We build lifting and pressing stations. We want to replace their hydraulic cylinders with a screw jack actuator driven by the servo motor we already stock. It moves machine loads, never people.

1. Volume is 300 a year. It is a middle-priced product: it must pay against hydraulics, but not by wearing out early.
2. Push and pull at least 22 kN, along its axis.
3. Stroke at least 270 mm.
4. Speed at least 35 mm/s under full load with the motor at 3,000 rpm.
5. Motor: 10 N m, 5,000 rpm at most, with holding brake and absolute encoder. Its spigot is 110 mm, with four M8 screws on a 145 mm circle. The shaft is 22 x 58 mm with a 6 mm key, and the body is 230 mm long. It must also start the full load.
6. Retracted height, motor included, at most 860 mm. Footprint without motor at most 220 x 280 mm.
7. From 200 mm above the lower pins upwards, the body passes through a round table opening of 135 mm.
8. Lower end: two 20 mm pins on one line through the ram's axis. Customers choose that line along the motor shaft or across it.
9. Upper end: a 25 mm pin in the load's fork, parallel to the lower pins. The fork gap is 26 mm and its cheeks have a 30 mm radius.
10. The ram must not turn, even before a load is attached.
11. It stops within 0.1 mm of the set position from either direction.
12. It moves up to 40% of the time at full load, in dusty halls of 10 to 30 °C.
13. If the control overruns an end, nothing may break.
14. Mass at most 50 kg without motor.
15. Greasing and oil changes without dismantling. Turning parts are enclosed.

The designer's answer:

### What the load and the motor leave me

I rate the unit at 25 kN and 300 mm, which leaves a margin over the 22 kN and 270 mm asked. At the limits of the brief the ram delivers 22 kN x 35 mm/s = 770 W. The motor gives 10 N m at 3,000 rpm, or 3,140 W. That looks ample until friction is counted.

A trapezoidal screw at about 35% efficiency behind a gear at about 70% needs 770 / 0.245 = 3,140 W. Nothing is left for starting, so the screw runs on balls. A ball screw does not hold its load. The motor's brake does that. A second, spring-applied brake on the worm must hold it if that one fails or the motor comes off; it costs length.

### Where the motor can go

In line below the screw, the motor adds 230 mm and its adapter about 80 mm to the 620 mm above the gearbox. That makes 930 mm against 860 mm allowed. Beside the tube, a 130 mm motor and a 100 mm tube cannot share a 135 mm opening. The motor therefore lies across the foot and drives through a worm gear.

The wheel has 25 teeth. A single-start worm would give 3,000 / 25 x 10 mm = 1,200 mm/min, or 20 mm/s, which is too slow. Two starts give 12.5 to 1 and 40 mm/s.

### Torque, from load back to motor

With a 10 mm lead and 90% efficiency, the screw needs 25,000 x 0.010 / (2π x 0.9) = 44 N m. Without losses the worm would need 44 / 12.5 = 3.5 N m. With tooth, bearing and seal friction I estimate 5.4 N m running and up to 9.8 N m to break away.

The wheel's pitch diameter is 63.7 mm, so the worm's thrust is 44 / 0.0318 = 1.4 kN. A back-to-back pair of 7204 bearings takes it both ways. The far 6202 floats as the shaft warms. The worm is 31CrMoV9 and the wheel CuSn12 bronze. At 71 mm outside, the wheel passes through the housing's 80 mm cover bore.

### Carrying 25 kN in both directions

The bought screw is 32 x 10, rated 47.1 kN. It turns but stays at its height, and the nut carries the push tube. When pushing, the screw's shoulder bears on the drive sleeve at about 25,000 / 204 mm² = 120 MPa, so the sleeve is 16MnCr5, case hardened. When pulling, a lock nut below the sleeve takes over.

Two 32008 taper roller bearings carry the sleeve, one in each cover. Either cover hangs its load on four M8 screws, 6.25 kN each. The four base screws sit off-centre, so in pull the two nearer the ram's axis carry 25 x 82 / 132 / 2 = 7.8 kN each.

At the upper buffer, 382 mm of screw is in compression. Even with a core of only 25 mm, it buckles at π² x 210,000 x 19,200 / 382² = 270 kN. The push tube is 63 mm outside with a 51 mm bore. Its weakest section is the lower thread relief: 25,000 / 563 mm² = 44 MPa.

### Keeping the ram straight and unturned

The nut would turn with the screw if nothing held it. Leaving that to the load's fork fails before a load is attached. A 12 mm key strip is screwed inside the guide tube, and a slotted bronze guide bush at the nut runs on it. The 44 N m gives 1.14 kN at 38.5 mm radius. Over 8 x 30 mm of flank that is about 5 MPa.

The guide bush and a second bush in the tube head take side load. At full stroke their middles are only 92.5 mm apart, so the load must stay axial. The parallel pins see to that in one plane; in the other, the load's own guides must line up with the ram.

### An eye that points the right way

A clevis screwed tight stops at any angle. Its thread has a 1.5 mm pitch and the eye repeats every half turn, so 0.75 mm of shim thickness covers every angle. A shim ground between 0.6 and 1.35 mm lines the eye up with either pair of lower pins.

### When the control overruns

There is 5 mm of free travel past each end of the stroke, then a polyurethane buffer. One sits on the tube foot and one under a stop collar at the screw's tip. Each is meant to give 5 mm and take about 20 J, an estimate. The nut's screw heads stand exactly 5 mm above the foot when the lower buffer is first touched, so a harder hit ends metal on metal.

### Making 300 a year

- **Housing:** A356, sand cast with one core. The oil room is 110 mm wide behind an 80 mm bore, awkward to mill from solid. It asks for draft, fillets and machining stock.
- **Base plate and motor adapter:** milled, from S355 plate and 6061-T6. Pockets are open and inside corners rounded.
- **Covers, foot, head, carrier and clevis:** turned from C45, then drilled or milled, with lead-ins, and thread reliefs on carrier and clevis.
- **Guide tube and push tube:** S355, bored on a long-bed lathe. The push tube is ground and hard chromed.
- **Bushes and stop collar:** turned from bronze.
- **Gear and drive:** sleeve, worm and coupling are turned. The sleeve is case hardened, the worm nitrided, and their seats are ground. The wheel's teeth are milled.

Bearings, seals, screw and nut, lock nuts, keys, breathers, nipples, the stop collar's plastic ring and the plugs, except the hexagon grease plug, are bought. The gear room's seals are FKM because its oil runs hot.

### Order of assembly

1. Bolt on the bottom cover and lower in the sleeve with wheel and bearings.
2. Wind the worm into mesh from the front. Fit its shim, circlip and seal, then the far bearing and cap.
3. Fit the upper cover and tube foot with shared screws, then the lower buffer.
4. Build nut, guide bush, carrier, stop collar with its ring and push tube on the screw. Lower it into the sleeve and lock it from below.
5. Slide on the guide tube with its key strip, then the head.
6. Fit shim and clevis, base plate, plugs and adapter. The coupling goes onto the spline with the motor.

### Check against the brief

1. Volume: the processes suit 300 a year. Price: not costed; before release it must be set against that of the hydraulic cylinders. Wear: missed by the screw and the taper bearings, otherwise to be tested. With 47.1 kN as its dynamic rating, the screw lasts about (47.1 / 25)³ x 10 = 67 km at steady full load, or 1,160 hours at 40% duty. That is 145 eight-hour shifts, and the taper bearing under load lasts no longer, so the unit needs a higher-rated screw, with taper bearings to match; their size and the fit in the 135 mm opening are to be worked out.
2. Force: met by calculation, 25 kN both ways.
3. Stroke: met, 300 mm.
4. Speed: met, 40 mm/s.
5. Motor: the interfaces are met. Starting is to be tested, because 9.8 N m at 25 kN leaves almost nothing of 10 N m.
6. Size: met as drawn, 773 mm high on the lower buffer and 190 x 254 mm. That leaves 26 mm of length, or 39 mm behind the housing, for second brake and guard. Whether they fit and the brake stands the housing's heat is to be worked out, as are height and footprint with the stronger screw, larger bearings and resized buffers.
7. Table opening: met as drawn, about 120 mm over the grease plug and nipples; with the stronger screw it is to be worked out.
8. Lower pins: met on both lines, with 20 mm bores 30 mm deep. The front bore lies under the motor adapter and takes only a slim lug; the second brake may limit the rear one likewise.
9. Upper pin: met, with a 25 mm tongue for the 26 mm gap, and 44 mm from eye to shoulder for the cheeks' 30 mm radius.
10. Turning: met. The slot's 0.1 mm play allows about 0.15°.
11. Position: to be tested. The gear's 0.06 mm backlash adds 0.003 mm at the ram, the slot about 0.004 mm and the input spline's 0.12 mm play about 0.002 mm. Nut and bearing play are still to be measured. Heat alone can break the limit: a screw 25 K warmer grows 377 x 25 x 0.0000115 = 0.11 mm, which the motor's encoder does not see. The drive must correct for temperature, or the ram needs its own scale.
12. Duty: to be tested. Losses are about 700 W while moving, or 280 W at 40%. I expect heat to set the limit near half the time, with the housing then 60 to 80 K above the room. It will be too hot to touch, as will the base plate and tube foot bolted to it. All these and the adapter need a perforated guard, open at the plugs, nipples and pin lugs, and the heat test must include it and the second brake. Dust meets a rod wiper, shaft seals and sintered breathers; how well they keep it out is also to be tested.
13. Overrun: not shown, and to be tested. At 3,000 rpm, 20 J stops a rotor of only 2 x 20 / 314² = 0.0004 kg m², and a 10 N m servo usually has more. The buyer must give its inertia, and the buffers must be sized for it. The lower one also needs a material that stands the hot foot, as polyurethane is good to only about 80 °C.
14. Mass: met as drawn, about 42 kg by adding up the pieces. Whether the 8 kg left is enough for second brake, guard, stronger screw, larger bearings and the parts that grow around them is to be worked out.
15. Service and guarding: met as drawn. Without a nipple, the input spline could be greased only with the motor off. The coupling therefore has a flush one, clear of the adapter's screw heads. Once per motor turn it faces a plugged M20 hole in the adapter's side, wide enough for a gun with a pointed nozzle. The balance holes are 22.3 mm deep, which allows for the nipple's bore. A greased stop collar would need the clevis off, so it runs dry on a split POM ring, notched to let air past. With the ram 196 mm above its lower buffer, the nut's nipple faces a plugged port. Oil plugs are outside, and the lower lock nut turns in a blind pocket.

One more hazard stays open. A drive limited to 10 N m can press a jammed ram with about 25 x 10 / 5.4 = 46 kN, close to the screw's rating. Users must set travel limits before the buffers. Against a jam in mid-stroke, the drive must also lower its torque limit once the ram moves; how far is to be tested.

The model below does not have the second brake, the guard, the stronger screw with its bearings and the resized buffers yet. All four must be in it before release.

design.py (build123d, millimetres) builds the pieces and their assembly, and ends with product, the parts list, where each made piece names the folder of its shop programs. Its other words: bodies: what moves as one, the first standing still; joins: how the copies of a body hold; joints: a tree, each at 0 in the pose drawn; flexible: thin and springy; stops: copies that meet at the end of a range; couples: gears, screws, belts and cables; order: each copy with the way it comes from, and how far; show: about six seconds of the product at work; stands: false if it is held, hung or bolted down; mounted: what a wall, door or bench holds; comes_out: pulls right out; part_of: the larger machine; carries: the load of its use; yearly: how many are made in a year; spec: the ratings, loads, sizes and flows of such a product; lead: screwed in along its way; fills: oil, gas, sand, potting or vacuum in a vessel, not drawn; tolerances: datums, sizes and fits that matter, by piece. Part 1 of 2:

FILE: design.py
"""Worm-gear lifting cylinder with ball screw: 25 kN, stroke 300, ratio 12.5, for a size 130 servo motor with brake and absolute encoder."""
from math import acos, asin, atan, cos, degrees, hypot, pi, radians, sin, sqrt, tan

from build123d import *


# Fits (on the diameter), edges and threads
SLIP, RUN, G6, H6, K6, M6, P9, PRESS = 0.04, 0.08, 0.02, 0.01, 0.01, 0.02, 0.03, 0.1
BREAK, LEAD_IN, SEAL_LEAD = 0.5, 1, 3
PITCH = {4: 0.7, 6: 1, 8: 1.25}
CLEAR = {6: 6.6, 8: 9}
FINE, PORT_PITCH = 1.5, 1
RELIEF_W, RELIEF_UNDER, RELIEF_OVER = 4, 2.4, 0.5  # thread reliefs
TAP_DEPTH, HEAD_ROOM = 19, 15  # for M8 screws

# Standard parts
TAPER_D, TAPER_OD, TAPER_W = 40, 68, 19  # taper roller bearing 32008
PAIR_D, PAIR_OD, PAIR_W = 20, 47, 14  # angular contact bearing 7204
FAR_D, FAR_OD, FAR_W = 15, 35, 11  # ball bearing 6202
SEAL_D, SEAL_OD, INPUT_SEAL_D, SEAL_W, CORD = 38, 52, 18, 7, 2.5  # the seals run on tracks below the bearing seats
RETAINER_T = 0.3  # the ring that keeps the grease in the upper taper bearing
NIPPLE_D, GREASE_WAY, GREASE_GROOVE_W, GREASE_GROOVE = 6, 3, 4, 2  # DIN 71412 M6; grooves on the diameter
SMALL_RING_T, SMALL_PLUG_L, PORT_TAP = 1, 8, 10  # DIN 7603 rings and DIN 908 plugs, M8 x 1 and M10 x 1
SHIM_T, BORE_SHIM_T = 1, 1.1  # shims are picked at assembly to centre the wheel, take up end play and aim the eye
CLIPS = {15: (14.3, 1.1, 1, 2.2), 47: (49.5, 1.85, 1.75, 4.4)}  # DIN 471, 472: groove, its width, ring's thickness, its breadth
SCREW_KEY, WHEEL_KEY = (8, 7, 40, 4), (12, 8, 28, 5)  # DIN 6885: width, height, length, depth in the shaft
HUB_KEYWAY, KEY_EDGE = 3.3, 0.3

# Worm gear
CENTRES, MODULE, TEETH, STARTS, HELIX, FLANK, BACKLASH = 45, 2.5, 25, 2, 11, 20, 0.06
WHEEL_D = MODULE * TEETH / cos(radians(HELIX))
WORM_D = 2 * CENTRES - WHEEL_D
WORM_TIP, WORM_ROOT = WORM_D + 2 * MODULE, WORM_D - 2.5 * MODULE
WORM_PITCH = round(pi * WHEEL_D / TEETH, 2)
WORM_LEAD = STARTS * WORM_PITCH
WORM_GAP = WORM_PITCH / 2 - 2.5 * MODULE * tan(radians(FLANK))  # at the root
WHEEL_OD, WHEEL_W, HUB_D, HUB_LOW, TAPER_Z = 71, 20, 55, -12, 19
HUB_HIGH = TAPER_Z - RETAINER_T
THROAT_R, SWEPT_R, ROOT_R = WORM_D / 2 - MODULE, WORM_D / 2 + 1.25 * MODULE, 0.8
GAP_ANGLES = [360 * (k + 0.5) / TEETH for k in range(TEETH)]

# Base plate
BASE_W, BASE_T, BASE_CORNER = 160, 45, 9
BASE_END = 100  # under the worm's side
PIVOT_D, PIVOT_DEPTH = 20, 30  # H7 for pivot pins
WELL_W, WELL_R, WELL_DEPTH, HEAD_DEPTH, SINK_DEPTH = 92, 10.5, 11, 20, 12  # room for the bottom cover between the pivot bores
NUT_ROOM_D, NUT_ROOM_Z, DRAIN_ROOM_D = 42, 18, 15  # a blind pocket guards the turning lock nut

# Housing, about the middle of the wheel
BOX_LEFT, BOX_RIGHT, BOX_W, BOX_H = -60, 92, 134, 98
DRAFT, STOCK, SIDE_STOCK, BLEND = 1, 3, 4, 4
RIB_OUT, RIB_W = 3, 9
NECK_END, NECK_W, NECK_R, NECK_CIRCLE, PILOT_D, PILOT_DEPTH = 94, 72, 7, 70, 50, 5
DENT_L, DENT_W, DENT_DEPTH, DENT_Y = 46, 11, 2, -81
TOP_HOLES = [(x, y) for x in (-50, 82) for y in (-57, 57)]
SIDE_HOLES = [(y, z) for y in (-45, 45) for z in (-37, 37)]
OIL_Y, OIL_D, OIL_SEAT_D, OIL_SEAT_DEPTH, OIL_RING_T = -28, 20, 27, 5.5, 1.5  # DIN 908 M20 x 1.5
ROOM_LEFT, ROOM_RIGHT, ROOM_W, ROOM_H, ROOM_R, BOSS_WALL = -44, 78, 110, 42, 5, 8  # oil room
SHOULDER_D, SHOULDER_Z, BLIND_D, FAR_ENTRY_D = 41, 36, 40, 36  # behind the bearing pair; the blind cap's seat and shoulder
BOX_VENT, FEED_Z, FEED_SEAT = (64, 26), 41.5, 65  # breather on top; nipple at the back for the upper bearing and seal

# Bearing covers and drive sleeve
COLLAR_D, COVER_T, COLLAR_CIRCLE = 114, 10, 100
COLLAR_ANGLES = [22.5 + 90 * k for k in range(4)]
COVER_D, COVER_L, LIP_D, LIP_T, CHAMBER_D, CHAMBER_Z = 80, 26, 46, 5, 62, -3
ORING_D, ORING_Z, ORING_W = 76, -3, 3.3
BOTTOM_W, DRAIN_D, DRAIN_X, DRAIN_DEPTH = 90, 8, 32, 17  # the drain opens under the lower bearing
SLEEVE_END = BOX_H / 2 + COVER_T
SLEEVE_COLLAR, SEAT_END, WHEEL_KEY_Z, UNDERCUT_W, UNDERCUT = 52, 40, 4, 2, 0.6

# Worm shaft, along its axis from the mesh
WORM_L, WAIST_D, FAR_Z, FAR_END = 44, 19.8, -36, -50
WORM_COLLAR, WORM_COLLAR_L, PAIR_Z, SEAL_Z, LAND_END = 26, 5, 41, 88, 89
PAIR_END = PAIR_Z + 2 * PAIR_W
PAIR_CLIP_Z = PAIR_END + BORE_SHIM_T + CLIPS[PAIR_OD][2] - CLIPS[PAIR_OD][1]
WORM_NUT_PITCH, WORM_NUT_END, WORM_NUT_RELIEF = 1, 80, 18.4
SPLINE_M, SPLINE_TEETH, SPLINE_PLAY = 1, 15, 0.12
SPLINE_Z, SPLINE_END, SPLINE_LEAD, STEM_D = 100, 114, 1.2, 12
SPLINE_TIP, SPLINE_ROOT, SPLINE_BORE = [SPLINE_M * (SPLINE_TEETH + k) for k in (2, -2.5, -0.5)]

# Coupling for a motor shaft 22 x 58 with a DIN 6885 key 6 x 6
MOTOR_SHAFT, MOTOR_SHAFT_L, MOTOR_KEY, MOTOR_KEYWAY = 22, 58, 6, 2.8
COUPLING_D, COUPLING_L, NOSE_D, NOSE_L, MOUTH_D, SPLINE_L, CHIP_D = 50, 50, 30, 13, 23, 20, 29
SLIT, CLAMP_L, CLAMP_X, CLAMP_SEAT, SPOT_D = 2, 18, -17, 8, 11
BALANCE_D, BALANCE_DEPTH, BALANCE_CIRCLE, BALANCE_ANGLES = 6.5, 22.3, 39, (-20, 10, 40)  # holes that balance the slits and the screw's seat, less the nipple's bore
FLUSH_Z, FLUSH_L, FLUSH_DROP, FLUSH_WAY = 18, 6, 0.5, 2  # flush nipple that greases the spline from its inner end

# Motor adapter: servo 130 face
ADAPTER_L, FRONT_W, FRONT_L, FRONT_R, REAR_W, REAR_R = 80, 130, 29, 8, 108, 6
MOTOR_PILOT, MOTOR_PILOT_DEPTH, MOTOR_CIRCLE, BELL_D, FLUTE_D = 110, 10, 145, 84, 10
FLUTE_ANGLES = [32, 148, 212, 328]
BELL_FLOOR, SPIGOT_L, PASSAGE_D, ACCESS_D = 9, 4, 42, 10  # a plugged hole below lets the key reach the clamp screw
COUPLING_Z = NECK_END + ADAPTER_L - MOTOR_SHAFT_L - SPLINE_L  # pushed home on the motor shaft
COUPLING_GAP = COUPLING_Z + NOSE_L - NECK_END - BELL_FLOOR

# Guide tube with its foot, head, grease plug and plates
TUBE_D, TUBE_L, FOOT_T, CAP_H, CAP_TOP_D = 100, 496, 14, 9, 77
NOTCH_H, LOWER_Z, UPPER_DROP, PORT_Z = 16, 38, 18, 260
LOWER_ANGLES, UPPER_ANGLES, DIAGONALS = range(0, 360, 45), range(0, 360, 90), range(45, 360, 90)
LOWER_SEAT, UPPER_SEAT, PORT_SEAT, VENT_SEAT = 49.5, 48.5, 48, 49  # spot faces, from the axis
PORT_ANGLE, PLUG_AF, PLUG_D, PLUG_H = 270, 30, 36, 8
PORT_D, PORT_SPOT, PLUG_COLLAR, PLUG_L, PLUG_RELIEF = 20, 26, 1.5, 6.5, 1.6
PLATE_ARC, PLATE_L, PLATE_T, PLATE_ZS = 44, 66, 0.5, (67, 383)
TUBE_BORE = 85
STRIP_W, STRIP_H, STRIP_L, STRIP_Z, STRIP_ANGLE, STRIP_LEAD, STRIP_SCREWS, STRIP_PITCH = 12, 8, 360, 60, 90, 3, 6, 66  # key strip
VENT_D, VENT_SPOT, VENT_Z, VENT_ANGLE = 10, 16, 60, 45
FOOT_L, FOOT_TAP, SLEEVE_ROOM_D, SLEEVE_ROOM_Z = 45, 11, 40, 2
HEAD_L, HEAD_BUSH_D, HEAD_BUSH_L, THROAT_D, WIPER_D, WIPER_H, WIPER_DEPTH = 26, 71, 25, 65, 73, 7, 8
HEAD_FEED_DROP = 11  # nipple for the head bush, above the breather

# Ball screw 32 x 10 with a DIN 69051 nut, its ends machined to order
SCREW_D, SCREW_LEAD, JOURNAL, LOCK_H, LOCK_THREAD = 32, 10, 25, 12, 14
STROKE, OVERTRAVEL = 300, 5  # free run between each end of the working stroke and its buffer
TRAVEL = STROKE + 2 * OVERTRAVEL
NUT_D, NUT_L, FLANGE_D, FLANGE_T, FLANGE_FLATS, NUT_CIRCLE = 50, 90, 80, 12, 62, 65  # ordered with the M6 oil hole in a flat
NUT_ANGLES = [0, 45, 135, 180, 225, 315]
STOP_COLLAR_D, WEB_T = 50, 10
WEAR_D, WEAR_FLOOR, WEAR_W, WEAR_Z, WEAR_NOTCH = 50.9, 46.9, 4, 3, 6  # the collar's dry-running ring
BUFFER_D, BUFFER_BORE, BUFFER_H, BUFFER_SEAT_D, BUFFER_SEAT = 47, 35, 15, 47.4, 2  # polyurethane, 92 Shore A; each gives 5

# Guide bush, nut carrier and push tube
GUIDE_L, GUIDE_PLAY, SLOT_W, SLOT_FLOOR = 30, 0.06, 12.1, 33.5  # the slot runs on the key strip and passes air under it
GUN_D, GUN_H = 20, 4  # room for a grease gun's coupler
CARRIER_D, CARRIER_L, CARRIER_FLOOR, REGISTER_Z, CARRIER_SLOT, CARRIER_TAP = 80, 50, 22, 44, 16, 16
ROD_D, ROD_BORE, ROD_L, ROD_THREAD, ROD_VENT_D, ROD_VENT_Z = 63, 51, 392, 60, 6, 33  # the vent also takes a pin spanner
ROD_THREAD_L = REGISTER_Z - CARRIER_FLOOR + 1
GRUB, CARRIER_GRUB_Z, GRUB_DROP = 4, 34, 4.5

# Clevis
CLEVIS_H, CLEVIS_CORNER, TONGUE_T, TONGUE_Z, TONGUE_R = 91, 14, 25, 14, 10
EYE_D, EYE_Z, EYE_CHAMFER = 25, 58, 3.5  # H7 for the load's pin
CLEVIS_THREAD, CLEVIS_THREAD_L, TIP_ROOM = 54, 24, 15  # hollow for the screw's tip
CLEVIS_SHIM_BORE, CLEVIS_SHIM_D = 54.8, 62
ROD_SOCKET = ROD_L - CLEVIS_THREAD_L - RELIEF_W

# Heights above the floor, retracted onto the lower buffer
AXIS_Z = BASE_T + BOX_H / 2
FOOT_Z = AXIS_Z + SLEEVE_END
TUBE_Z = FOOT_Z + FOOT_T
HEAD_Z = TUBE_Z + TUBE_L
BUFFER_Z = TUBE_Z + FOOT_L - BUFFER_SEAT
NUT_Z = BUFFER_Z + BUFFER_H
GUIDE_Z = NUT_Z + FLANGE_T
CARRIER_Z = GUIDE_Z + GUIDE_L
ROD_Z = CARRIER_Z + CARRIER_FLOOR
CLEVIS_Z = ROD_Z + ROD_L + SHIM_T
SCREW_L = NUT_Z + NUT_L + TRAVEL + BUFFER_H - FOOT_Z


def polar(r, angle):
    return r * cos(radians(angle)), r * sin(radians(angle))


COLLAR_HOLES = [polar(COLLAR_CIRCLE / 2, a) for a in COLLAR_ANGLES]
NECK_HOLES = [polar(NECK_CIRCLE / 2, a) for a in DIAGONALS]
MOTOR_HOLES = [polar(MOTOR_CIRCLE / 2, a) for a in DIAGONALS]
NUT_HOLES = [polar(NUT_CIRCLE / 2, a) for a in NUT_ANGLES]
FLUTES = [polar(BELL_D / 2, a) for a in FLUTE_ANGLES]
BALANCE_HOLES = [polar(BALANCE_CIRCLE / 2, a) for a in BALANCE_ANGLES]
BOTTOM_HOLES = [polar(COLLAR_CIRCLE / 2, a) for a in DIAGONALS]
GUN_ROOM = polar((FLANGE_FLATS + GUN_D) / 2, PORT_ANGLE)
FLIP = Rot(180, 0, 0)
WORM_AXIS = Pos(CENTRES, 0, 0) * Rot(90, 0, 0)


def radial(r, angle, z):
    """A place at radius r whose z points away from the axis and whose x lies along it."""
    return Rot(0, 0, angle) * Pos(r, 0, z) * Rot(0, 90, 0)


PIVOTS = [radial(BASE_END if a == 0 else BASE_W / 2, a, BASE_T / 2) for a in range(0, 360, 90)]
FOOT_HOLES = [radial(TUBE_BORE / 2, a, FOOT_T + LOWER_Z) for a in LOWER_ANGLES]
HEAD_HOLES = [radial(TUBE_BORE / 2, a, -UPPER_DROP) for a in UPPER_ANGLES]
HEAD_FEED = radial(TUBE_BORE / 2, VENT_ANGLE, -HEAD_FEED_DROP)
BUSH_FEED = radial((HEAD_BUSH_D + PRESS) / 2, VENT_ANGLE, HEAD_L - HEAD_FEED_DROP)
BOX_FEED = radial(FEED_SEAT, 90, FEED_Z)
COVER_FEEDS = [radial(COVER_D / 2, a, FEED_Z - BOX_H / 2) for a in UPPER_ANGLES]  # one meets the nipple, whichever way the cover is bolted on
STRIP_HOLES = [STRIP_L / 2 + STRIP_PITCH * (k - (STRIP_SCREWS - 1) / 2) for k in range(STRIP_SCREWS)]
CARRIER_GRUB = radial(CARRIER_D / 2, PORT_ANGLE, CARRIER_GRUB_Z)
ROD_GRUB = radial(ROD_D / 2, 90, ROD_L - GRUB_DROP)
ROD_VENT = radial(ROD_D / 2, 90, ROD_VENT_Z)
CLAMP = Pos(CLAMP_X, -CLAMP_SEAT, COUPLING_L - CLAMP_L / 2) * Rot(90, 0, 0)
ACCESS = Pos(0, CLAMP_SEAT - REAR_W / 2, COUPLING_Z - NECK_END) * CLAMP
SPLINE_FEED = radial(COUPLING_D / 2, 0, FLUSH_Z)
SPLINE_PORT = radial(REAR_W / 2, 0, COUPLING_Z - NECK_END + FLUSH_Z)  # in the adapter, opposite the flush nipple


# Features that many pieces share

def barrel(d, z0, z1, mode=Mode.ADD):
    with Locations((0, 0, (z0 + z1) / 2)):
        Cylinder(d / 2, abs(z1 - z0), mode=mode)


def bore(d, z0, z1):
    barrel(d, z0, z1, Mode.SUBTRACT)


def groove(d, floor, z, width):
    with BuildSketch(Plane.XY.offset(z)) as ring:
        Circle(d / 2 + 1)
        Circle(floor / 2, mode=Mode.SUBTRACT)
    extrude(ring.sketch, width, mode=Mode.SUBTRACT)


def tapped(d, depth):
    bore(d, -depth, 0)
    bore(round(d - PITCH[d], 1), -depth - 2 * PITCH[d], 0)


def port(d, depth):
    bore(d, -PORT_TAP, 0)
    bore(d - PORT_PITCH, -depth, 0)


def hexagon(across_flats, z, height, mode=Mode.ADD):
    with BuildSketch(Plane.XY.offset(z)) as outline:
        RegularPolygon(across_flats / 2, 6, major_radius=False)
    extrude(outline.sketch, height, mode=mode)


def seat_size(key):
    width, _, length, depth = key
    return width - P9, length + 0.2, depth


def key_seat(key, d, angle, z):
    width, length, depth = seat_size(key)
    with BuildSketch(radial(d / 2 - depth, angle, z)) as seat:
        SlotOverall(length, width)
    extrude(seat.sketch, 2 * depth, mode=Mode.SUBTRACT)


def keyway(width, reach, z0, z1, angle=0):
    with Locations(Location((0, 0, z0), (0, 0, angle))):
        Box(reach, width, z1 - z0, align=(Align.MIN, Align.CENTER, Align.MIN), mode=Mode.SUBTRACT)


def slot(width, floor, angle, height):
    with Locations(Rot(0, 0, angle) * Pos(floor, 0, 0)):
        Box(floor, width, height, align=(Align.MIN, Align.CENTER, Align.MIN), mode=Mode.SUBTRACT)


def rims(*circles):
    """The round edges given as (diameter, z)."""
    return [e for e in edges().filter_by(GeomType.CIRCLE) for d, z in circles
            if abs(2 * e.radius - d) < 0.2 and (e.arc_center - Vector(0, 0, z)).length < 0.01]


def seal_lead(d, z, length):
    """A 20 degree lead-in for a lip seal, from the shaft's end at z."""
    with BuildSketch(Plane.XZ) as wedge:
        drop = abs(length) * tan(radians(20))
        Polygon((d / 2 - drop, z), (d / 2 + drop, z), (d / 2 + drop, z + 2 * length), align=None)
    revolve(wedge.sketch, Axis.Z, mode=Mode.SUBTRACT)


def spline_teeth(thinning, root):
    """For each involute tooth of the input spline, the points of its rising and of its falling flank."""
    pitch_r, pressure, step = SPLINE_M * SPLINE_TEETH / 2, radians(FLANK), 360 / SPLINE_TEETH
    base_r, root_r, tip_r = pitch_r * cos(pressure), root / 2, pitch_r + 1.15 * SPLINE_M
    radii = [root_r + (tip_r - root_r) * k / 6 for k in range(7)]

    def half(r):
        roll = acos(min(1, base_r / r))
        return step / 4 + degrees(tan(pressure) - pressure - tan(roll) + roll - thinning / 2 / pitch_r)

    return [([polar(r, step * k - half(r)) for r in radii], [polar(r, step * k + half(r)) for r in radii[::-1]]) for k in range(SPLINE_TEETH)]


def spline_face(teeth):
    with BuildSketch() as outline:
        with BuildLine():
            for (rising, falling), (following, _) in zip(teeth, teeth[1:] + teeth[:1]):
                Spline(*rising)
                RadiusArc(rising[-1], falling[0], -Vector(falling[0]).length)
                Spline(*falling)
                RadiusArc(falling[-1], following[0], -Vector(following[0]).length)
        make_face()
    return outline.face()


HUB_SPLINE = spline_teeth(-SPLINE_PLAY / 2, SPLINE_BORE)


# Made pieces

def make_base_plate():
    with BuildPart() as plate:
        with Locations((-BASE_W / 2, 0, 0)):
            Box(BASE_W / 2 + BASE_END, BASE_W, BASE_T, align=(Align.MIN, Align.CENTER, Align.MIN))
        chamfer(plate.edges().filter_by(Axis.Z), BASE_CORNER)
        with BuildSketch(Plane.XY.offset(BASE_T)):
            RectangleRounded(WELL_W, WELL_W, WELL_R)
        extrude(amount=-WELL_DEPTH, mode=Mode.SUBTRACT)
        bore(NUT_ROOM_D, NUT_ROOM_Z, BASE_T)
        with Locations((DRAIN_X, 0)):
            bore(DRAIN_ROOM_D, 0, BASE_T)
        with Locations(*BOTTOM_HOLES):
            bore(HEAD_ROOM, BASE_T - HEAD_DEPTH, BASE_T)
        with Locations(*TOP_HOLES):
            bore(CLEAR[8], 0, BASE_T)
            bore(HEAD_ROOM, 0, SINK_DEPTH)
        with Locations(*PIVOTS):
            CounterSinkHole(PIVOT_D / 2, PIVOT_D / 2 + LEAD_IN, PIVOT_DEPTH, 90)
    return plate.part


def housing_outside():
    """The casting without its core, parted through the worm's axis."""
    length, neck_end = BOX_RIGHT - BOX_LEFT + SIDE_STOCK, NECK_END + SIDE_STOCK
    with BuildPart() as body:
        with BuildSketch():
            with Locations((BOX_RIGHT, 0)):
                Rectangle(length, BOX_W + 1, align=(Align.MAX, Align.CENTER))
        extrude(amount=BOX_H / 2 + STOCK, taper=DRAFT)
        with BuildSketch(Plane.XZ) as neck:
            with Locations((CENTRES, 0)):
                Trapezoid(NECK_W, NECK_W / 2, 90 - DRAFT, align=(Align.CENTER, Align.MIN))
            fillet(neck.vertices().group_by(Axis.Y)[-1], NECK_R)
        extrude(amount=neck_end)
        front = body.faces().filter_by(lambda f: f.normal_at().Y < -0.9).sort_by(Axis.Y)
        draft(front[0], Plane.XY, DRAFT)
        front = body.faces().filter_by(lambda f: f.normal_at().Y < -0.9).sort_by(Axis.Y)
        fillet(front[-1].edges().filter_by(lambda e: abs(e.center().X - CENTRES) < NECK_W / 2 and e.center().Z < NECK_W / 2 + 1), BLEND)
        with BuildSketch():  # the rib along the parting
            with Locations((BOX_RIGHT - length, 0)):
                Rectangle(CENTRES - BOX_LEFT, BOX_W / 2 + RIB_OUT, align=(Align.MIN, Align.MAX))
            with Locations((CENTRES, 0)):
                Rectangle(NECK_W + 2 * RIB_OUT, neck_end, align=(Align.CENTER, Align.MAX))
        extrude(amount=RIB_W / 2, taper=35)
        with BuildSketch(Plane.XY.offset(NECK_W / 2)):
            with Locations((CENTRES, DENT_Y)):
                RectangleRounded(DENT_L, DENT_W, 3)
        extrude(amount=-DENT_DEPTH, taper=15, mode=Mode.SUBTRACT)
        mirror(about=Plane.XY)
    return body.part


def oil_room():
    with BuildPart() as room:
        with BuildSketch() as plan:
            with Locations((ROOM_LEFT, 0)):
                Rectangle(ROOM_RIGHT - ROOM_LEFT, ROOM_W, align=(Align.MIN, Align.CENTER))
            for d, y, side in ((PAIR_OD, -SHOULDER_Z, Align.MAX), (FAR_OD, -FAR_Z, Align.MIN)):  # bosses for the worm's bearings
                with Locations((CENTRES - d / 2 - BOSS_WALL, y)):
                    Rectangle(ROOM_W, ROOM_W, align=(Align.MIN, side), mode=Mode.SUBTRACT)
            fillet(plan.vertices(), ROOM_R)
        extrude(amount=ROOM_H / 2, both=True)
        fillet(room.edges().group_by(Axis.Z)[0] + room.edges().group_by(Axis.Z)[-1], BLEND)
    return room.part


def make_housing():
    with BuildPart() as housing:
        add(housing_outside())
        add(oil_room(), mode=Mode.SUBTRACT)
        with Locations((BOX_LEFT, -NECK_END, 0)):  # the four milled faces
            Box(2 * BOX_W, 2 * BOX_W, BOX_H, align=(Align.MIN, Align.MIN, Align.CENTER), mode=Mode.INTERSECT)
        Hole(COVER_D / 2)
        chamfer(rims((COVER_D, BOX_H / 2), (COVER_D, -BOX_H / 2)), LEAD_IN)
        with Locations(*[side * Pos(x, y, BOX_H / 2) for side, holes in ((Pos(), COLLAR_HOLES), (FLIP, BOTTOM_HOLES)) for x, y in holes + TOP_HOLES]):
            tapped(8, TAP_DEPTH)
        with Locations((*BOX_VENT, BOX_H / 2)):
            port(VENT_D, BOX_H / 2)
        with Locations(BOX_FEED):
            bore(SPOT_D, 0, STOCK)
            port(NIPPLE_D, FEED_SEAT)
        with Locations(*[Location((BOX_LEFT, y, z), (0, -90, 0)) for y, z in SIDE_HOLES]):
            tapped(8, TAP_DEPTH)
        with Locations(Location((BOX_LEFT, OIL_Y, 0), (0, 90, 0))):
            bore(OIL_SEAT_D, 0, OIL_SEAT_DEPTH)
            bore(OIL_D, 0, ROOM_LEFT - BOX_LEFT + 1)
        with Locations(WORM_AXIS):
            bore(BLIND_D, -BOX_W, SEAL_W - BOX_W / 2)
            bore(FAR_ENTRY_D, -BOX_W, FAR_END)
            bore(FAR_OD, FAR_END, 0)
            bore(SHOULDER_D, SHOULDER_Z - BLEND, PAIR_Z)
            bore(PAIR_OD, PAIR_Z, NECK_END)
            bore(CLIPS[PAIR_OD][0], PAIR_CLIP_Z, PAIR_CLIP_Z + CLIPS[PAIR_OD][1])
            bore(PILOT_D, NECK_END - PILOT_DEPTH, NECK_END)
            for d, lead, mouth in ((PILOT_D, BREAK, Pos(0, 0, NECK_END)), (PAIR_OD, LEAD_IN, Pos(0, 0, NECK_END - PILOT_DEPTH)),
                                   (BLIND_D, LEAD_IN, FLIP * Pos(0, 0, BOX_W / 2 + BREAK))):  # lead-ins for adapter, seal and cap
                with Locations(mouth):
                    Cone(d / 2, d / 2 + lead, lead, align=(Align.CENTER, Align.CENTER, Align.MAX), mode=Mode.SUBTRACT)
            with Locations(*[(x, y, NECK_END) for x, y in NECK_HOLES]):
                tapped(8, TAP_DEPTH)
    return housing.part


def cover_blank():
    with BuildPart() as cover:
        barrel(COLLAR_D, 0, COVER_T)
        barrel(COVER_D - H6, -COVER_L, 0)  # h6 in H7: the spigots set the gear's centre distance
        bore(LIP_D, 0, COVER_T)
        bore(SEAL_OD, -COVER_L, COVER_T - LIP_T)
        bore(CHAMBER_D, -COVER_L, CHAMBER_Z)
        bore(TAPER_OD, -COVER_L, TAPER_Z + TAPER_W + SHIM_T - BOX_H / 2)
        groove(COVER_D, ORING_D, ORING_Z - ORING_W / 2, ORING_W)
        chamfer(rims((COVER_D, -COVER_L), (TAPER_OD, -COVER_L)), LEAD_IN)
        chamfer(rims((COLLAR_D, 0), (COLLAR_D, COVER_T), (LIP_D, COVER_T), (SEAL_OD, CHAMBER_Z)), BREAK)
    return cover.part


def make_bearing_cover():
    with BuildPart() as cover:
        add(cover_blank())
        with Locations(*COLLAR_HOLES):
            Hole(CLEAR[8] / 2)
        with Locations(*COVER_FEEDS):
            bore(GREASE_WAY, CHAMBER_D - COVER_D, 0)
    return cover.part


def make_bottom_cover():
    with BuildPart() as cover:
        add(cover_blank())
        Box(BOTTOM_W, BOTTOM_W, 2 * COVER_L, mode=Mode.INTERSECT)
        with Locations(*BOTTOM_HOLES):
            Hole(CLEAR[8] / 2)
        with Locations((DRAIN_X, 0, COVER_T)):
            port(DRAIN_D, DRAIN_DEPTH)
    return cover.part


def make_drive_sleeve():
    with BuildPart() as sleeve:
        barrel(TAPER_D + M6, -SEAT_END, SEAT_END)
        chamfer(sleeve.edges().filter_by(GeomType.CIRCLE), (TAPER_D + M6 - SEAL_D) / 2)
        barrel(SEAL_D, -SLEEVE_END, SLEEVE_END)
        barrel(SLEEVE_COLLAR, -TAPER_Z, HUB_LOW)
        for z in (-TAPER_Z - UNDERCUT_W, HUB_LOW):
            groove(TAPER_D, TAPER_D - UNDERCUT, z, UNDERCUT_W)
        for side in (-1, 1):
            seal_lead(SEAL_D, side * SLEEVE_END, -side * SEAL_LEAD)
        Hole(JOURNAL / 2)
        chamfer(rims((JOURNAL, -SLEEVE_END), (JOURNAL, SLEEVE_END)), BREAK)
        keyway(SCREW_KEY[0], JOURNAL / 2 + HUB_KEYWAY, -SLEEVE_END, SLEEVE_END)
        key_seat(WHEEL_KEY, TAPER_D, 180, WHEEL_KEY_Z)
    return sleeve.part


def wheel_blank():
    with BuildPart() as wheel:
        barrel(WHEEL_OD, -WHEEL_W / 2, WHEEL_W / 2)
        barrel(HUB_D, HUB_LOW, HUB_HIGH)
        Torus(CENTRES, THROAT_R, mode=Mode.SUBTRACT)
        Hole(TAPER_D / 2)
        chamfer(rims(*[(d, z) for d in (TAPER_D, HUB_D) for z in (HUB_LOW, HUB_HIGH)]), BREAK)
        keyway(WHEEL_KEY[0], TAPER_D / 2 + HUB_KEYWAY, HUB_LOW, HUB_HIGH)
    return wheel.part


def thread_half(r):
    """Half the width of the worm's thread at radius r, with backlash, and rounded off through the tip clearance."""
    flank, over = radians(FLANK), min(r - SWEPT_R + ROOT_R, ROOT_R)
    half = WORM_PITCH / 4 + BACKLASH / 2 + (WORM_D / 2 - r) * tan(flank)
    if over > ROOT_R * sin(flank):
        half += over * tan(flank) - ROOT_R / cos(flank) + sqrt(ROOT_R ** 2 - over ** 2)
    return half


def wheel_flank(z, side):
    """From root to rim, the points of the flank that the worm's thread sweeps out at height z."""
    reach = sqrt(SWEPT_R ** 2 - z ** 2)
    root = CENTRES - reach

    def swept(r, u):
        along = thread_half(hypot(u, z)) + side * WORM_LEAD * atan(z / u) / 2 / pi
        roll = acos(min(1, (CENTRES - u) / r))
        return degrees(2 * along / WHEEL_D + abs(roll - 2 * r * sin(roll) / WHEEL_D))

    radii = [root + (WHEEL_OD / 2 + BREAK - root) * (k / 11) ** 2 for k in range(12)]
    return [polar(r, side * max(swept(r, reach - (r - root) * k / 60) for k in range(61))) for r in radii]


def make_worm_wheel():
    with BuildPart() as gap:
        for z in [(WHEEL_W + 1) * k / 8 for k in range(-4, 5)]:
            left, right = wheel_flank(z, 1), wheel_flank(z, -1)
            with BuildSketch(Plane.XY.offset(z)):
                with BuildLine():
                    Spline(*left)
                    Line(left[-1], right[-1])
                    Spline(*right[::-1])
                    Line(right[0], left[0])
                make_face()
        loft()
    with BuildPart() as wheel:
        add(wheel_blank())
        with Locations(*[Rot(0, 0, angle) for angle in GAP_ANGLES]):
            add(gap.part, mode=Mode.SUBTRACT)
    return wheel.part


def worm_blank():
    with BuildPart() as shaft:
        barrel(WORM_TIP, -WORM_L / 2, WORM_L / 2)
        chamfer(shaft.edges().filter_by(GeomType.CIRCLE), (WORM_TIP - WAIST_D) / 2)
        barrel(WAIST_D, FAR_Z, PAIR_Z)
        barrel(FAR_D + K6, FAR_END, FAR_Z)
        barrel(WORM_COLLAR, PAIR_Z - WORM_COLLAR_L, PAIR_Z)
        barrel(PAIR_D + K6, PAIR_Z, PAIR_END)
        barrel(PAIR_D, PAIR_END, WORM_NUT_END)
        chamfer(rims((PAIR_D, WORM_NUT_END)), LEAD_IN)
        barrel(INPUT_SEAL_D, WORM_NUT_END, LAND_END)
        seal_lead(INPUT_SEAL_D, LAND_END, -SEAL_LEAD)
        barrel(STEM_D, LAND_END, SPLINE_Z)
        barrel(SPLINE_TIP, SPLINE_Z, SPLINE_END)
        chamfer(rims((FAR_D, FAR_END)), BREAK)
        chamfer(rims((SPLINE_TIP, SPLINE_END)), SPLINE_LEAD)
        groove(FAR_D, FAR_D - UNDERCUT, FAR_Z, -UNDERCUT_W)
        groove(PAIR_D, PAIR_D - UNDERCUT, PAIR_Z, UNDERCUT_W)
        groove(FAR_D, CLIPS[FAR_D][0], FAR_Z - FAR_W, -CLIPS[FAR_D][1])
        groove(PAIR_D, WORM_NUT_RELIEF, PAIR_END, -UNDERCUT_W)
    return shaft.part


def make_worm_shaft():
    root, depth = WORM_ROOT / 2, 2.4 * MODULE
    mouth = WORM_GAP / 2 + depth * tan(radians(FLANK))
    with BuildPart() as turn:  # one turn of the thread's groove
        with BuildLine():
            Helix(WORM_LEAD, WORM_LEAD, WORM_D / 2)
        with BuildSketch(Plane.XZ):
            Polygon((root, -WORM_GAP / 2), (root + depth, -mouth), (root + depth, mouth), (root, WORM_GAP / 2), align=None)
        sweep(is_frenet=True)
    with BuildPart() as shaft:
        add(worm_blank())
        for k in range(-5, 3):
            add(Pos(0, 0, (k + 0.5) * WORM_PITCH) * turn.part, mode=Mode.SUBTRACT)
        with BuildSketch(Plane.XY.offset(SPLINE_Z)):
            Circle(SPLINE_TIP)
            add(spline_face(spline_teeth(SPLINE_PLAY / 2, SPLINE_ROOT)), mode=Mode.SUBTRACT)
        extrude(amount=SPLINE_END - SPLINE_Z, mode=Mode.SUBTRACT)
    return shaft.part


def coupling_blank():
    with BuildPart() as coupling:
        barrel(NOSE_D, 0, NOSE_L)
        barrel(COUPLING_D, NOSE_L, COUPLING_L)
        with Locations(FLIP):
            CounterSinkHole(SPLINE_BORE / 2, MOUTH_D / 2, SPLINE_L, 90)  # finds the spline as the motor is offered up
        bore(MOTOR_SHAFT, SPLINE_L, COUPLING_L)
        bore(CHIP_D, SPLINE_L, SPLINE_L + RELIEF_W)
        chamfer(rims((NOSE_D, 0), (COUPLING_D, NOSE_L), (COUPLING_D, COUPLING_L), (MOTOR_SHAFT, COUPLING_L)), LEAD_IN)
    return coupling.part


def make_coupling():
    with BuildPart() as coupling:
        add(coupling_blank())
        extrude(spline_face(HUB_SPLINE), SPLINE_L, mode=Mode.SUBTRACT)
        keyway(MOTOR_KEY, MOTOR_SHAFT / 2 + MOTOR_KEYWAY, SPLINE_L, COUPLING_L)
        keyway(SLIT, COUPLING_D, COUPLING_L - CLAMP_L, COUPLING_L, 180)  # two slits free the clamp's jaws
        keyway(COUPLING_D + 1, COUPLING_D, COUPLING_L - CLAMP_L - SLIT, COUPLING_L - CLAMP_L, 180)
        with Locations(CLAMP):
            bore(SPOT_D, 0, COUPLING_D)
            keyway(SPOT_D, COUPLING_D, 0, COUPLING_D, 180)
            bore(CLEAR[6], -CLAMP_SEAT, 0)
            bore(6, -COUPLING_D, 0)
        with Locations(*BALANCE_HOLES):
            bore(BALANCE_D, COUPLING_L - BALANCE_DEPTH, COUPLING_L)
        with Locations(SPLINE_FEED):
            bore(NIPPLE_D, -FLUSH_L - FLUSH_DROP, 0)
            bore(FLUSH_WAY, -COUPLING_D / 2, 0)
    return coupling.part


def make_motor_adapter():
    with BuildPart() as adapter:
        with BuildSketch():
            RectangleRounded(REAR_W, REAR_W, REAR_R)
        extrude(amount=ADAPTER_L)
        with BuildSketch(Plane.XY.offset(ADAPTER_L)):
            RectangleRounded(FRONT_W, FRONT_W, FRONT_R)
        extrude(amount=-FRONT_L)
        barrel(PILOT_D - G6, -SPIGOT_L, 0)
        Hole(PASSAGE_D / 2)
        bore(BELL_D, BELL_FLOOR, ADAPTER_L)
        bore(MOTOR_PILOT, ADAPTER_L - MOTOR_PILOT_DEPTH, ADAPTER_L)
        chamfer(adapter.edges().group_by(Axis.Z)[-1] + rims((PILOT_D, -SPIGOT_L)), BREAK)
        with Locations(*FLUTES):
            bore(FLUTE_D, BELL_FLOOR, ADAPTER_L)
        with Locations(*NECK_HOLES):
            bore(CLEAR[8], 0, BELL_FLOOR)
        with Locations(*[(x, y, ADAPTER_L) for x, y in MOTOR_HOLES]):
            tapped(8, TAP_DEPTH)
        with Locations(ACCESS):
            port(ACCESS_D, REAR_W / 2)
        with Locations(SPLINE_PORT):
            bore(OIL_D, -REAR_W / 2, 0)
    return adapter.part


def make_tube_foot():
    top = FOOT_T + FOOT_L
    with BuildPart() as foot:
        barrel(LIP_D - SLIP, -SPIGOT_L, 0)
        barrel(COLLAR_D, 0, FOOT_T)
        barrel(TUBE_BORE - SLIP, FOOT_T, top)
        Hole(BUFFER_BORE / 2)
        bore(SLEEVE_ROOM_D, -SPIGOT_L, SLEEVE_ROOM_Z)
        bore(BUFFER_SEAT_D, top - BUFFER_SEAT, top)
        chamfer(rims((COLLAR_D, FOOT_T), (TUBE_BORE, top)), LEAD_IN)
        chamfer(rims((LIP_D, -SPIGOT_L), (COLLAR_D, 0)), BREAK)
        with Locations(*COLLAR_HOLES):
            Hole(CLEAR[8] / 2)
        with Locations(*FOOT_HOLES):
            tapped(6, FOOT_TAP)
    return foot.part


STRIP_SEATS = [radial(UPPER_SEAT, STRIP_ANGLE, STRIP_Z + z) for z in STRIP_HOLES]
GREASE_PORT, TUBE_VENT = radial(PORT_SEAT, PORT_ANGLE, PORT_Z), radial(VENT_SEAT, VENT_ANGLE, VENT_Z)
# With the nut's nipple at the port, the guide bush's groove stands at the lower of these two
TUBE_FEEDS = [radial(VENT_SEAT, VENT_ANGLE, z) for z in (PORT_Z + (FLANGE_T + GUIDE_L) / 2, TUBE_L - HEAD_FEED_DROP)]
# The guide tube's holes: place on the spot face, diameter, spot face
TUBE_SCREW_HOLES = ([(radial(LOWER_SEAT, a, LOWER_Z), CLEAR[6], SPOT_D) for a in LOWER_ANGLES]
                    + [(radial(UPPER_SEAT, a, TUBE_L - UPPER_DROP), CLEAR[6], SPOT_D) for a in UPPER_ANGLES]
                    + [(place, CLEAR[6], SPOT_D) for place in STRIP_SEATS])
TUBE_PORTS = [(GREASE_PORT, PORT_D, PORT_SPOT), (TUBE_VENT, VENT_D, VENT_SPOT), *[(place, NIPPLE_D, SPOT_D) for place in TUBE_FEEDS]]


def make_guide_tube():
    with BuildPart() as tube:
        barrel(TUBE_D, 0, TUBE_L)
        Hole(TUBE_BORE / 2)
        chamfer(rims((TUBE_BORE, 0), (TUBE_BORE, TUBE_L)), LEAD_IN)
        with Locations(*[radial(TUBE_D / 2, a, 0) for a in COLLAR_ANGLES]):  # notches over the collar screws
            Box(2 * NOTCH_H, HEAD_ROOM, TUBE_D / 4, mode=Mode.SUBTRACT)
        for place, d, spot in TUBE_SCREW_HOLES + TUBE_PORTS:
            with Locations(place):
                bore(spot, 0, TUBE_D - TUBE_BORE)
                bore(d, TUBE_BORE - TUBE_D, 0)
    return tube.part


def make_key_strip():
    with BuildPart() as strip:
        with BuildSketch(radial(TUBE_BORE / 2 - STRIP_H, 0, STRIP_L / 2)) as outline:
            Rectangle(STRIP_L, STRIP_W)
            chamfer(outline.vertices(), STRIP_LEAD)
        extrude(amount=2 * STRIP_H)
        barrel(TUBE_BORE, 0, STRIP_L, Mode.INTERSECT)
        with Locations(*[radial(TUBE_BORE / 2, 0, z) for z in STRIP_HOLES]):
            bore(6, -STRIP_H, 0)
    return strip.part


def make_tube_head():
    with BuildPart() as head:
        barrel(TUBE_D, 0, BREAK)
        with Locations((0, 0, CAP_H)):
            Cone(TUBE_D / 2, CAP_TOP_D / 2, CAP_H - BREAK, align=(Align.CENTER, Align.CENTER, Align.MAX))
        barrel(TUBE_BORE - RUN, -HEAD_L, 0)
        Hole(THROAT_D / 2)
        bore(HEAD_BUSH_D, -HEAD_L, HEAD_BUSH_L - HEAD_L)
        bore(WIPER_D, CAP_H - WIPER_DEPTH, CAP_H)
        chamfer(rims((TUBE_BORE, -HEAD_L), (HEAD_BUSH_D, -HEAD_L)), LEAD_IN)
        with Locations(*HEAD_HOLES):
            bore(6, HEAD_BUSH_D - TUBE_BORE, 0)
        with Locations(HEAD_FEED):
            bore(GREASE_WAY, HEAD_BUSH_D - TUBE_BORE, 0)
    return head.part


def make_head_bush():
    inside, outside = ROD_D + PRESS, HEAD_BUSH_D + PRESS  # the bore closes as the bush is pressed in, and the rod gains its chrome
    z = BUSH_FEED.position.Z - GREASE_GROOVE_W / 2
    with BuildPart() as bush:
        add(make_flat_ring(inside, outside, HEAD_BUSH_L, LEAD_IN))
        groove(outside, HEAD_BUSH_D - GREASE_GROOVE, z, GREASE_GROOVE_W)
        bore(ROD_D + GREASE_GROOVE, z, z + GREASE_GROOVE_W)
        with Locations(BUSH_FEED):
            bore(GREASE_WAY, inside - outside, 0)
    return bush.part


def make_guide_bush():
    """Centred on the ball nut, and clamped between its flange and the carrier. The groove leads grease to both flanks of the slot."""
    with BuildPart() as bush:
        add(make_flat_ring(NUT_D, TUBE_BORE - GUIDE_PLAY, GUIDE_L, LEAD_IN))
        groove(TUBE_BORE, TUBE_BORE - GREASE_GROOVE, (GUIDE_L - GREASE_GROOVE_W) / 2, GREASE_GROOVE_W)
        slot(SLOT_W, SLOT_FLOOR, STRIP_ANGLE, GUIDE_L)
        with Locations(GUN_ROOM):
            bore(GUN_D, 0, GUN_H)
        with Locations(*NUT_HOLES):
            Hole(CLEAR[8] / 2)
    return bush.part


def make_nut_carrier():
    with BuildPart() as carrier:
        barrel(CARRIER_D, 0, CARRIER_L)
        Hole(NUT_D / 2)
        bore(ROD_THREAD, CARRIER_FLOOR, CARRIER_L)
        bore(ROD_THREAD + RELIEF_OVER, CARRIER_FLOOR, CARRIER_FLOOR + RELIEF_W)
        bore(ROD_D, REGISTER_Z, CARRIER_L)  # centres the push tube
        chamfer(rims((CARRIER_D, 0), (CARRIER_D, CARRIER_L), (NUT_D, 0), (ROD_THREAD, REGISTER_Z), (ROD_D, CARRIER_L)), BREAK)
        slot(CARRIER_SLOT, SLOT_FLOOR, STRIP_ANGLE, CARRIER_L)
        with Locations(*[Pos(x, y) * FLIP for x, y in NUT_HOLES]):
            tapped(8, CARRIER_TAP)
        with Locations(CARRIER_GRUB):
            bore(GRUB, -CARRIER_D / 2, 0)
    return carrier.part


def make_push_tube():
    with BuildPart() as tube:
        barrel(ROD_THREAD, 0, ROD_THREAD_L)
        barrel(ROD_D - RUN, ROD_THREAD_L, ROD_L)
        groove(ROD_THREAD, ROD_THREAD - RELIEF_UNDER, ROD_THREAD_L, -RELIEF_W)
        seal_lead(ROD_D - RUN, ROD_L, -1)
        Hole(ROD_BORE / 2)
        bore(CLEVIS_THREAD, ROD_SOCKET, ROD_L)
        bore(CLEVIS_THREAD + RELIEF_OVER, ROD_SOCKET, ROD_SOCKET + RELIEF_W)
        chamfer(rims((ROD_THREAD, 0)), LEAD_IN)
        chamfer(rims((CLEVIS_THREAD, ROD_L)), BREAK)
        with Locations(ROD_VENT):
            bore(ROD_VENT_D, -ROD_D / 2, 0)
        with Locations(ROD_GRUB):
            bore(GRUB, -ROD_D / 2, 0)
    return tube.part


def make_clevis():
    with BuildPart() as clevis:
        barrel(ROD_D - RUN, 0, CLEVIS_H)
        barrel(CLEVIS_THREAD, -CLEVIS_THREAD_L, 0)
        groove(CLEVIS_THREAD, CLEVIS_THREAD - RELIEF_UNDER, -SHIM_T, SHIM_T - RELIEF_W)  # leaves a land that centres the shim
        bore(NUT_ROOM_D, -CLEVIS_THREAD_L, TIP_ROOM - CLEVIS_THREAD_L)
        chamfer(rims((ROD_D, CLEVIS_H)), CLEVIS_CORNER)
        chamfer(rims((CLEVIS_THREAD, -CLEVIS_THREAD_L)), LEAD_IN)
        chamfer(rims((ROD_D, 0)), BREAK)
        with BuildSketch(Plane.YZ):
            with Locations((TONGUE_T / 2, TONGUE_Z)):
                RectangleRounded(ROD_D, CLEVIS_H, TONGUE_R, align=Align.MIN)
            mirror(about=Plane.YZ)
        extrude(amount=ROD_D, both=True, mode=Mode.SUBTRACT)
        with Locations(*[radial(TONGUE_T / 2, a, EYE_Z) for a in (90, 270)]):
            CounterSinkHole(EYE_D / 2, EYE_D / 2 + EYE_CHAMFER, TONGUE_T, 90)
    return clevis.part


def make_clevis_shim():
    """Ground 0.6 to 1.35 thick, so that the clevis comes tight with its eye along either pair of pivot bores."""
    return make_flat_ring(CLEVIS_SHIM_BORE, CLEVIS_SHIM_D, SHIM_T)


def make_stop_collar():
    with BuildPart() as collar:
        barrel(STOP_COLLAR_D, -BUFFER_SEAT, WEB_T)
        Hole(JOURNAL / 2)
        bore(BUFFER_SEAT_D, -BUFFER_SEAT, 0)
        chamfer(rims((STOP_COLLAR_D, WEB_T)), LEAD_IN)
        chamfer(rims((JOURNAL, 0), (STOP_COLLAR_D, -BUFFER_SEAT)), BREAK)
        groove(STOP_COLLAR_D, WEAR_FLOOR, WEAR_Z, WEAR_W + 0.2)
    return collar.part


def make_buffer():
    return make_flat_ring(BUFFER_BORE, BUFFER_D, BUFFER_H)


def plug_blank():
    with BuildPart() as plug:
        barrel(PLUG_D, PLUG_COLLAR, PLUG_H)
        chamfer(rims((PLUG_D, PLUG_H)), 2)
        barrel(PORT_SPOT - 1, 0, PLUG_COLLAR)
        barrel(PORT_D, -PLUG_L, 0)
        groove(PORT_D, PORT_D - PLUG_RELIEF, 0, -PLUG_RELIEF)
        chamfer(rims((PORT_D, -PLUG_L)), BREAK)
    return plug.part


def make_grease_plug():
    with BuildPart() as plug:
        add(plug_blank())
        hexagon(PLUG_AF, -PLUG_L, PLUG_L + PLUG_H, Mode.INTERSECT)
    return plug.part


def make_rating_plate():
    with BuildPart() as plate:
        with BuildSketch(Plane.XZ):
            with Locations((TUBE_D / 2, 0)):
                Rectangle(PLATE_T, PLATE_L, align=Align.MIN)
        revolve(axis=Axis.Z, revolution_arc=PLATE_ARC)
    return plate.part


# Bought pieces

def make_ball_screw():
    low, high = -2 * SLEEVE_END, SCREW_L + WEB_T
    with BuildPart() as screw:
        barrel(SCREW_D, 0, SCREW_L)
        barrel(JOURNAL - K6, low, high)
        barrel(JOURNAL, low - LOCK_THREAD, low)
        barrel(JOURNAL, high, high + LOCK_THREAD)
        groove(JOURNAL, JOURNAL - RELIEF_UNDER, low, 2 * FINE)
        groove(JOURNAL, JOURNAL - RELIEF_UNDER, high, -2 * FINE)
        chamfer(rims((SCREW_D, 0), (SCREW_D, SCREW_L), (JOURNAL, low - LOCK_THREAD), (JOURNAL, high + LOCK_THREAD)), BREAK)
        key_seat(SCREW_KEY, JOURNAL, 0, -SLEEVE_END)
    return screw.part


def make_ball_nut():
    with BuildPart() as nut:
        with BuildSketch():
            Circle(FLANGE_D / 2)
            Rectangle(FLANGE_D, FLANGE_FLATS, mode=Mode.INTERSECT)
            with Locations(*NUT_HOLES):
                Circle(CLEAR[8] / 2, mode=Mode.SUBTRACT)
        extrude(amount=FLANGE_T)
        barrel(NUT_D - G6, FLANGE_T, NUT_L)
        chamfer(rims((NUT_D, NUT_L)), LEAD_IN)
        Hole(SCREW_D / 2)
        with Locations(radial(FLANGE_FLATS / 2, PORT_ANGLE, FLANGE_T / 2)):
            bore(6, -8, 0)
    return nut.part


def make_ring(*section):
    with BuildPart() as ring:
        with BuildSketch(Plane.XZ):
            Polygon(*[(d / 2, z) for d, z in section], align=None)
        revolve(axis=Axis.Z)
    return ring.part


def make_flat_ring(inside, outside, width, edge=0):
    with BuildPart() as ring:
        barrel(outside, 0, width)
        Hole(inside / 2)
        if edge:
            chamfer(ring.edges().filter_by(GeomType.CIRCLE), edge)
    return ring.part


def make_shaft_seal(d, outside):
    """DIN 3760 A; the air side lies on z = 0."""
    return make_ring((d + 3, 0), (outside - 1, 0), (outside, 0.5), (outside, SEAL_W), (outside - 4, SEAL_W), (outside - 4, 2),
                     (d + 5, 2), (d + 5, 6.5), (d + 3, 6.5), (d, 5.2), (d, 4.8), (d + 3, 2))


def make_circlip(d):
    floor, _, thickness, breadth = CLIPS[d]
    way = 1 if floor < d else -1
    with BuildPart() as clip:
        with BuildSketch():
            Circle(max(floor / 2, floor / 2 + way * breadth))
            Circle(min(floor / 2, floor / 2 + way * breadth), mode=Mode.SUBTRACT)
            Rectangle(1.5 * breadth, d, align=(Align.CENTER, Align.MAX), mode=Mode.SUBTRACT)
            middle = (floor + way * breadth) / 2
            with Locations(*[polar(middle, 270 + side * degrees(asin(1.4 * breadth / middle))) for side in (-1, 1)]):
                Circle(breadth / 4, mode=Mode.SUBTRACT)
        extrude(amount=thickness)
    return clip.part


def make_key(width, height, length, _):
    with BuildPart() as key:
        with BuildSketch():
            SlotOverall(length, width)
        extrude(amount=height)
        chamfer(key.edges().group_by(Axis.Z)[0] + key.edges().group_by(Axis.Z)[-1], KEY_EDGE)
    return key.part


def make_lock_nut(d, outside, height, slot_w):
    with BuildPart() as nut:
        barrel(outside, 0, height)
        chamfer(nut.edges().group_by(Axis.Z)[0], 2.5)
        Hole(d / 2)
        with PolarLocations(outside / 2, 3, 60):
            Box(4, slot_w, 3 * height, mode=Mode.SUBTRACT)
    return nut.part


def make_socket_screw(d, length, head_d, head_h, socket):
    with BuildPart() as screw:
        barrel(d, -length, 0)
        if head_h:
            barrel(head_d, 0, head_h)
        chamfer(rims((d, -length), (head_d, head_h)), BREAK)
        hexagon(socket, head_h, -0.7 * socket, Mode.SUBTRACT)
    return screw.part


def make_button_screw():
    with BuildPart() as screw:
        with BuildSketch(Plane.XZ):
            with BuildLine():
                Polyline((2.4, 3.3), (0, 3.3), (0, -12), (2.4, -12), (3, -11.4), (3, 0), (5.25, 0), (5.25, 0.5))
                RadiusArc((5.25, 0.5), (2.4, 3.3), -6)
            make_face()
        revolve(axis=Axis.Z)
        hexagon(4, 3.3, -2.1, Mode.SUBTRACT)
    return screw.part


def make_wear_ring():
    """Split to spring over the stop collar's edge, and notched to let air past."""
    with BuildPart() as ring:
        add(make_flat_ring(WEAR_FLOOR, WEAR_D, WEAR_W, BREAK))
        for angle in DIAGONALS:
            slot(WEAR_NOTCH, WEAR_D / 2 - 1, angle, WEAR_W)
        keyway(SLIT, WEAR_D, 0, WEAR_W)
    return ring.part


def make_flush_nipple():
    return make_ring((2, -FLUSH_L), (NIPPLE_D, -FLUSH_L), (NIPPLE_D, 0), (4.5, 0), (2, -1.5))


def make_grease_nipple():
    with BuildPart() as nipple:
        add(make_ring((2, -5.5), (6, -5.5), (6, 3), (4.5, 5), (4.5, 6), (6.5, 7.5), (6.5, 8.5), (4, 10.5), (2, 10.5)))
        hexagon(7, 0, 3)
    return nipple.part


def make_breather():
    with BuildPart() as breather:
        add(make_ring((0, -6), (VENT_D, -6), (VENT_D, 4), (11, 4), (9, 8), (0, 8)))
        hexagon(13, 0, 4)
        bore(5, -6, 6)
    return breather.part

if __name__ == "__main__":
    gear = Pos(0, 0, AXIS_Z)
    worm = gear * WORM_AXIS
    tube = Pos(0, 0, TUBE_Z)
    sides = [gear * FLIP, gear]
    pair = [worm * Pos(0, 0, PAIR_Z + PAIR_W) * way for way in (FLIP, Pos())]  # back to back
    drain, access = gear * FLIP * Pos(DRAIN_X, 0, SLEEVE_END), worm * Pos(0, 0, NECK_END) * ACCESS
    feeds = [radial(FLANGE_FLATS / 2, PORT_ANGLE, NUT_Z + FLANGE_T / 2), gear * BOX_FEED, *[tube * place for place in TUBE_FEEDS]]
    buffer, rating_plate, lock_nut = make_buffer(), make_rating_plate(), make_lock_nut(JOURNAL, 38, LOCK_H, 5)
    nipple, breather, sealing_ring = make_grease_nipple(), make_breather(), make_flat_ring(20.2, 24, OIL_RING_T)
    oil_plug = make_socket_screw(OIL_D, 14, 25, 4, 10)
    taper_outer = make_ring((56.5, 0), (TAPER_OD - 2, 0), (TAPER_OD, 1), (TAPER_OD, 14.5), (63.6, 14.5))
    taper_inner = make_ring((TAPER_D, 0), (47, 0), (56.9, 1), (63.5, 14.5), (54, TAPER_W), (TAPER_D + 2, TAPER_W), (TAPER_D, TAPER_W - 1))
    pair_outer = make_ring((37, 0), (PAIR_OD - 1, 0), (PAIR_OD, 0.5), (PAIR_OD, PAIR_W - 0.5), (PAIR_OD - 1, PAIR_W), (41, PAIR_W), (41, 5), (37, 2))
    pair_inner = make_ring((PAIR_D + 1, 0), (28.5, 0), (28.5, 3), (38.2, 3), (40.9, 5), (40.9, 9), (28.5, 11), (28.5, PAIR_W), (PAIR_D + 1, PAIR_W), (PAIR_D, PAIR_W - 0.5), (PAIR_D, 0.5))
    sleeve_seal, o_ring = make_shaft_seal(SEAL_D, SEAL_OD), Torus((ORING_D + CORD) / 2, CORD / 2)
    sleeve_shim = make_flat_ring(60, TAPER_OD - 0.2, SHIM_T, 0.3)
    retainer = make_ring((40.1, 0), (62, 0), (66.6, 2.3), (66.6, 4.75), (66, 4.75), (66, 2.4), (61.8, RETAINER_T), (40.1, RETAINER_T))
    m8x25, m8x40, m8x50, m8x55 = [make_socket_screw(8, length, 13, 8, 6) for length in (25, 40, 50, 55)]
    m6x16, m6x20 = [make_socket_screw(6, length, 10, 6, 5) for length in (16, 20)]
    button_screw, set_screw = make_button_screw(), make_socket_screw(GRUB, GRUB, GRUB, 0, 2)
    assembly = Compound(children=[
        Pos() * make_base_plate(),  # Base plate-1
        gear * make_housing(),  # Housing-1
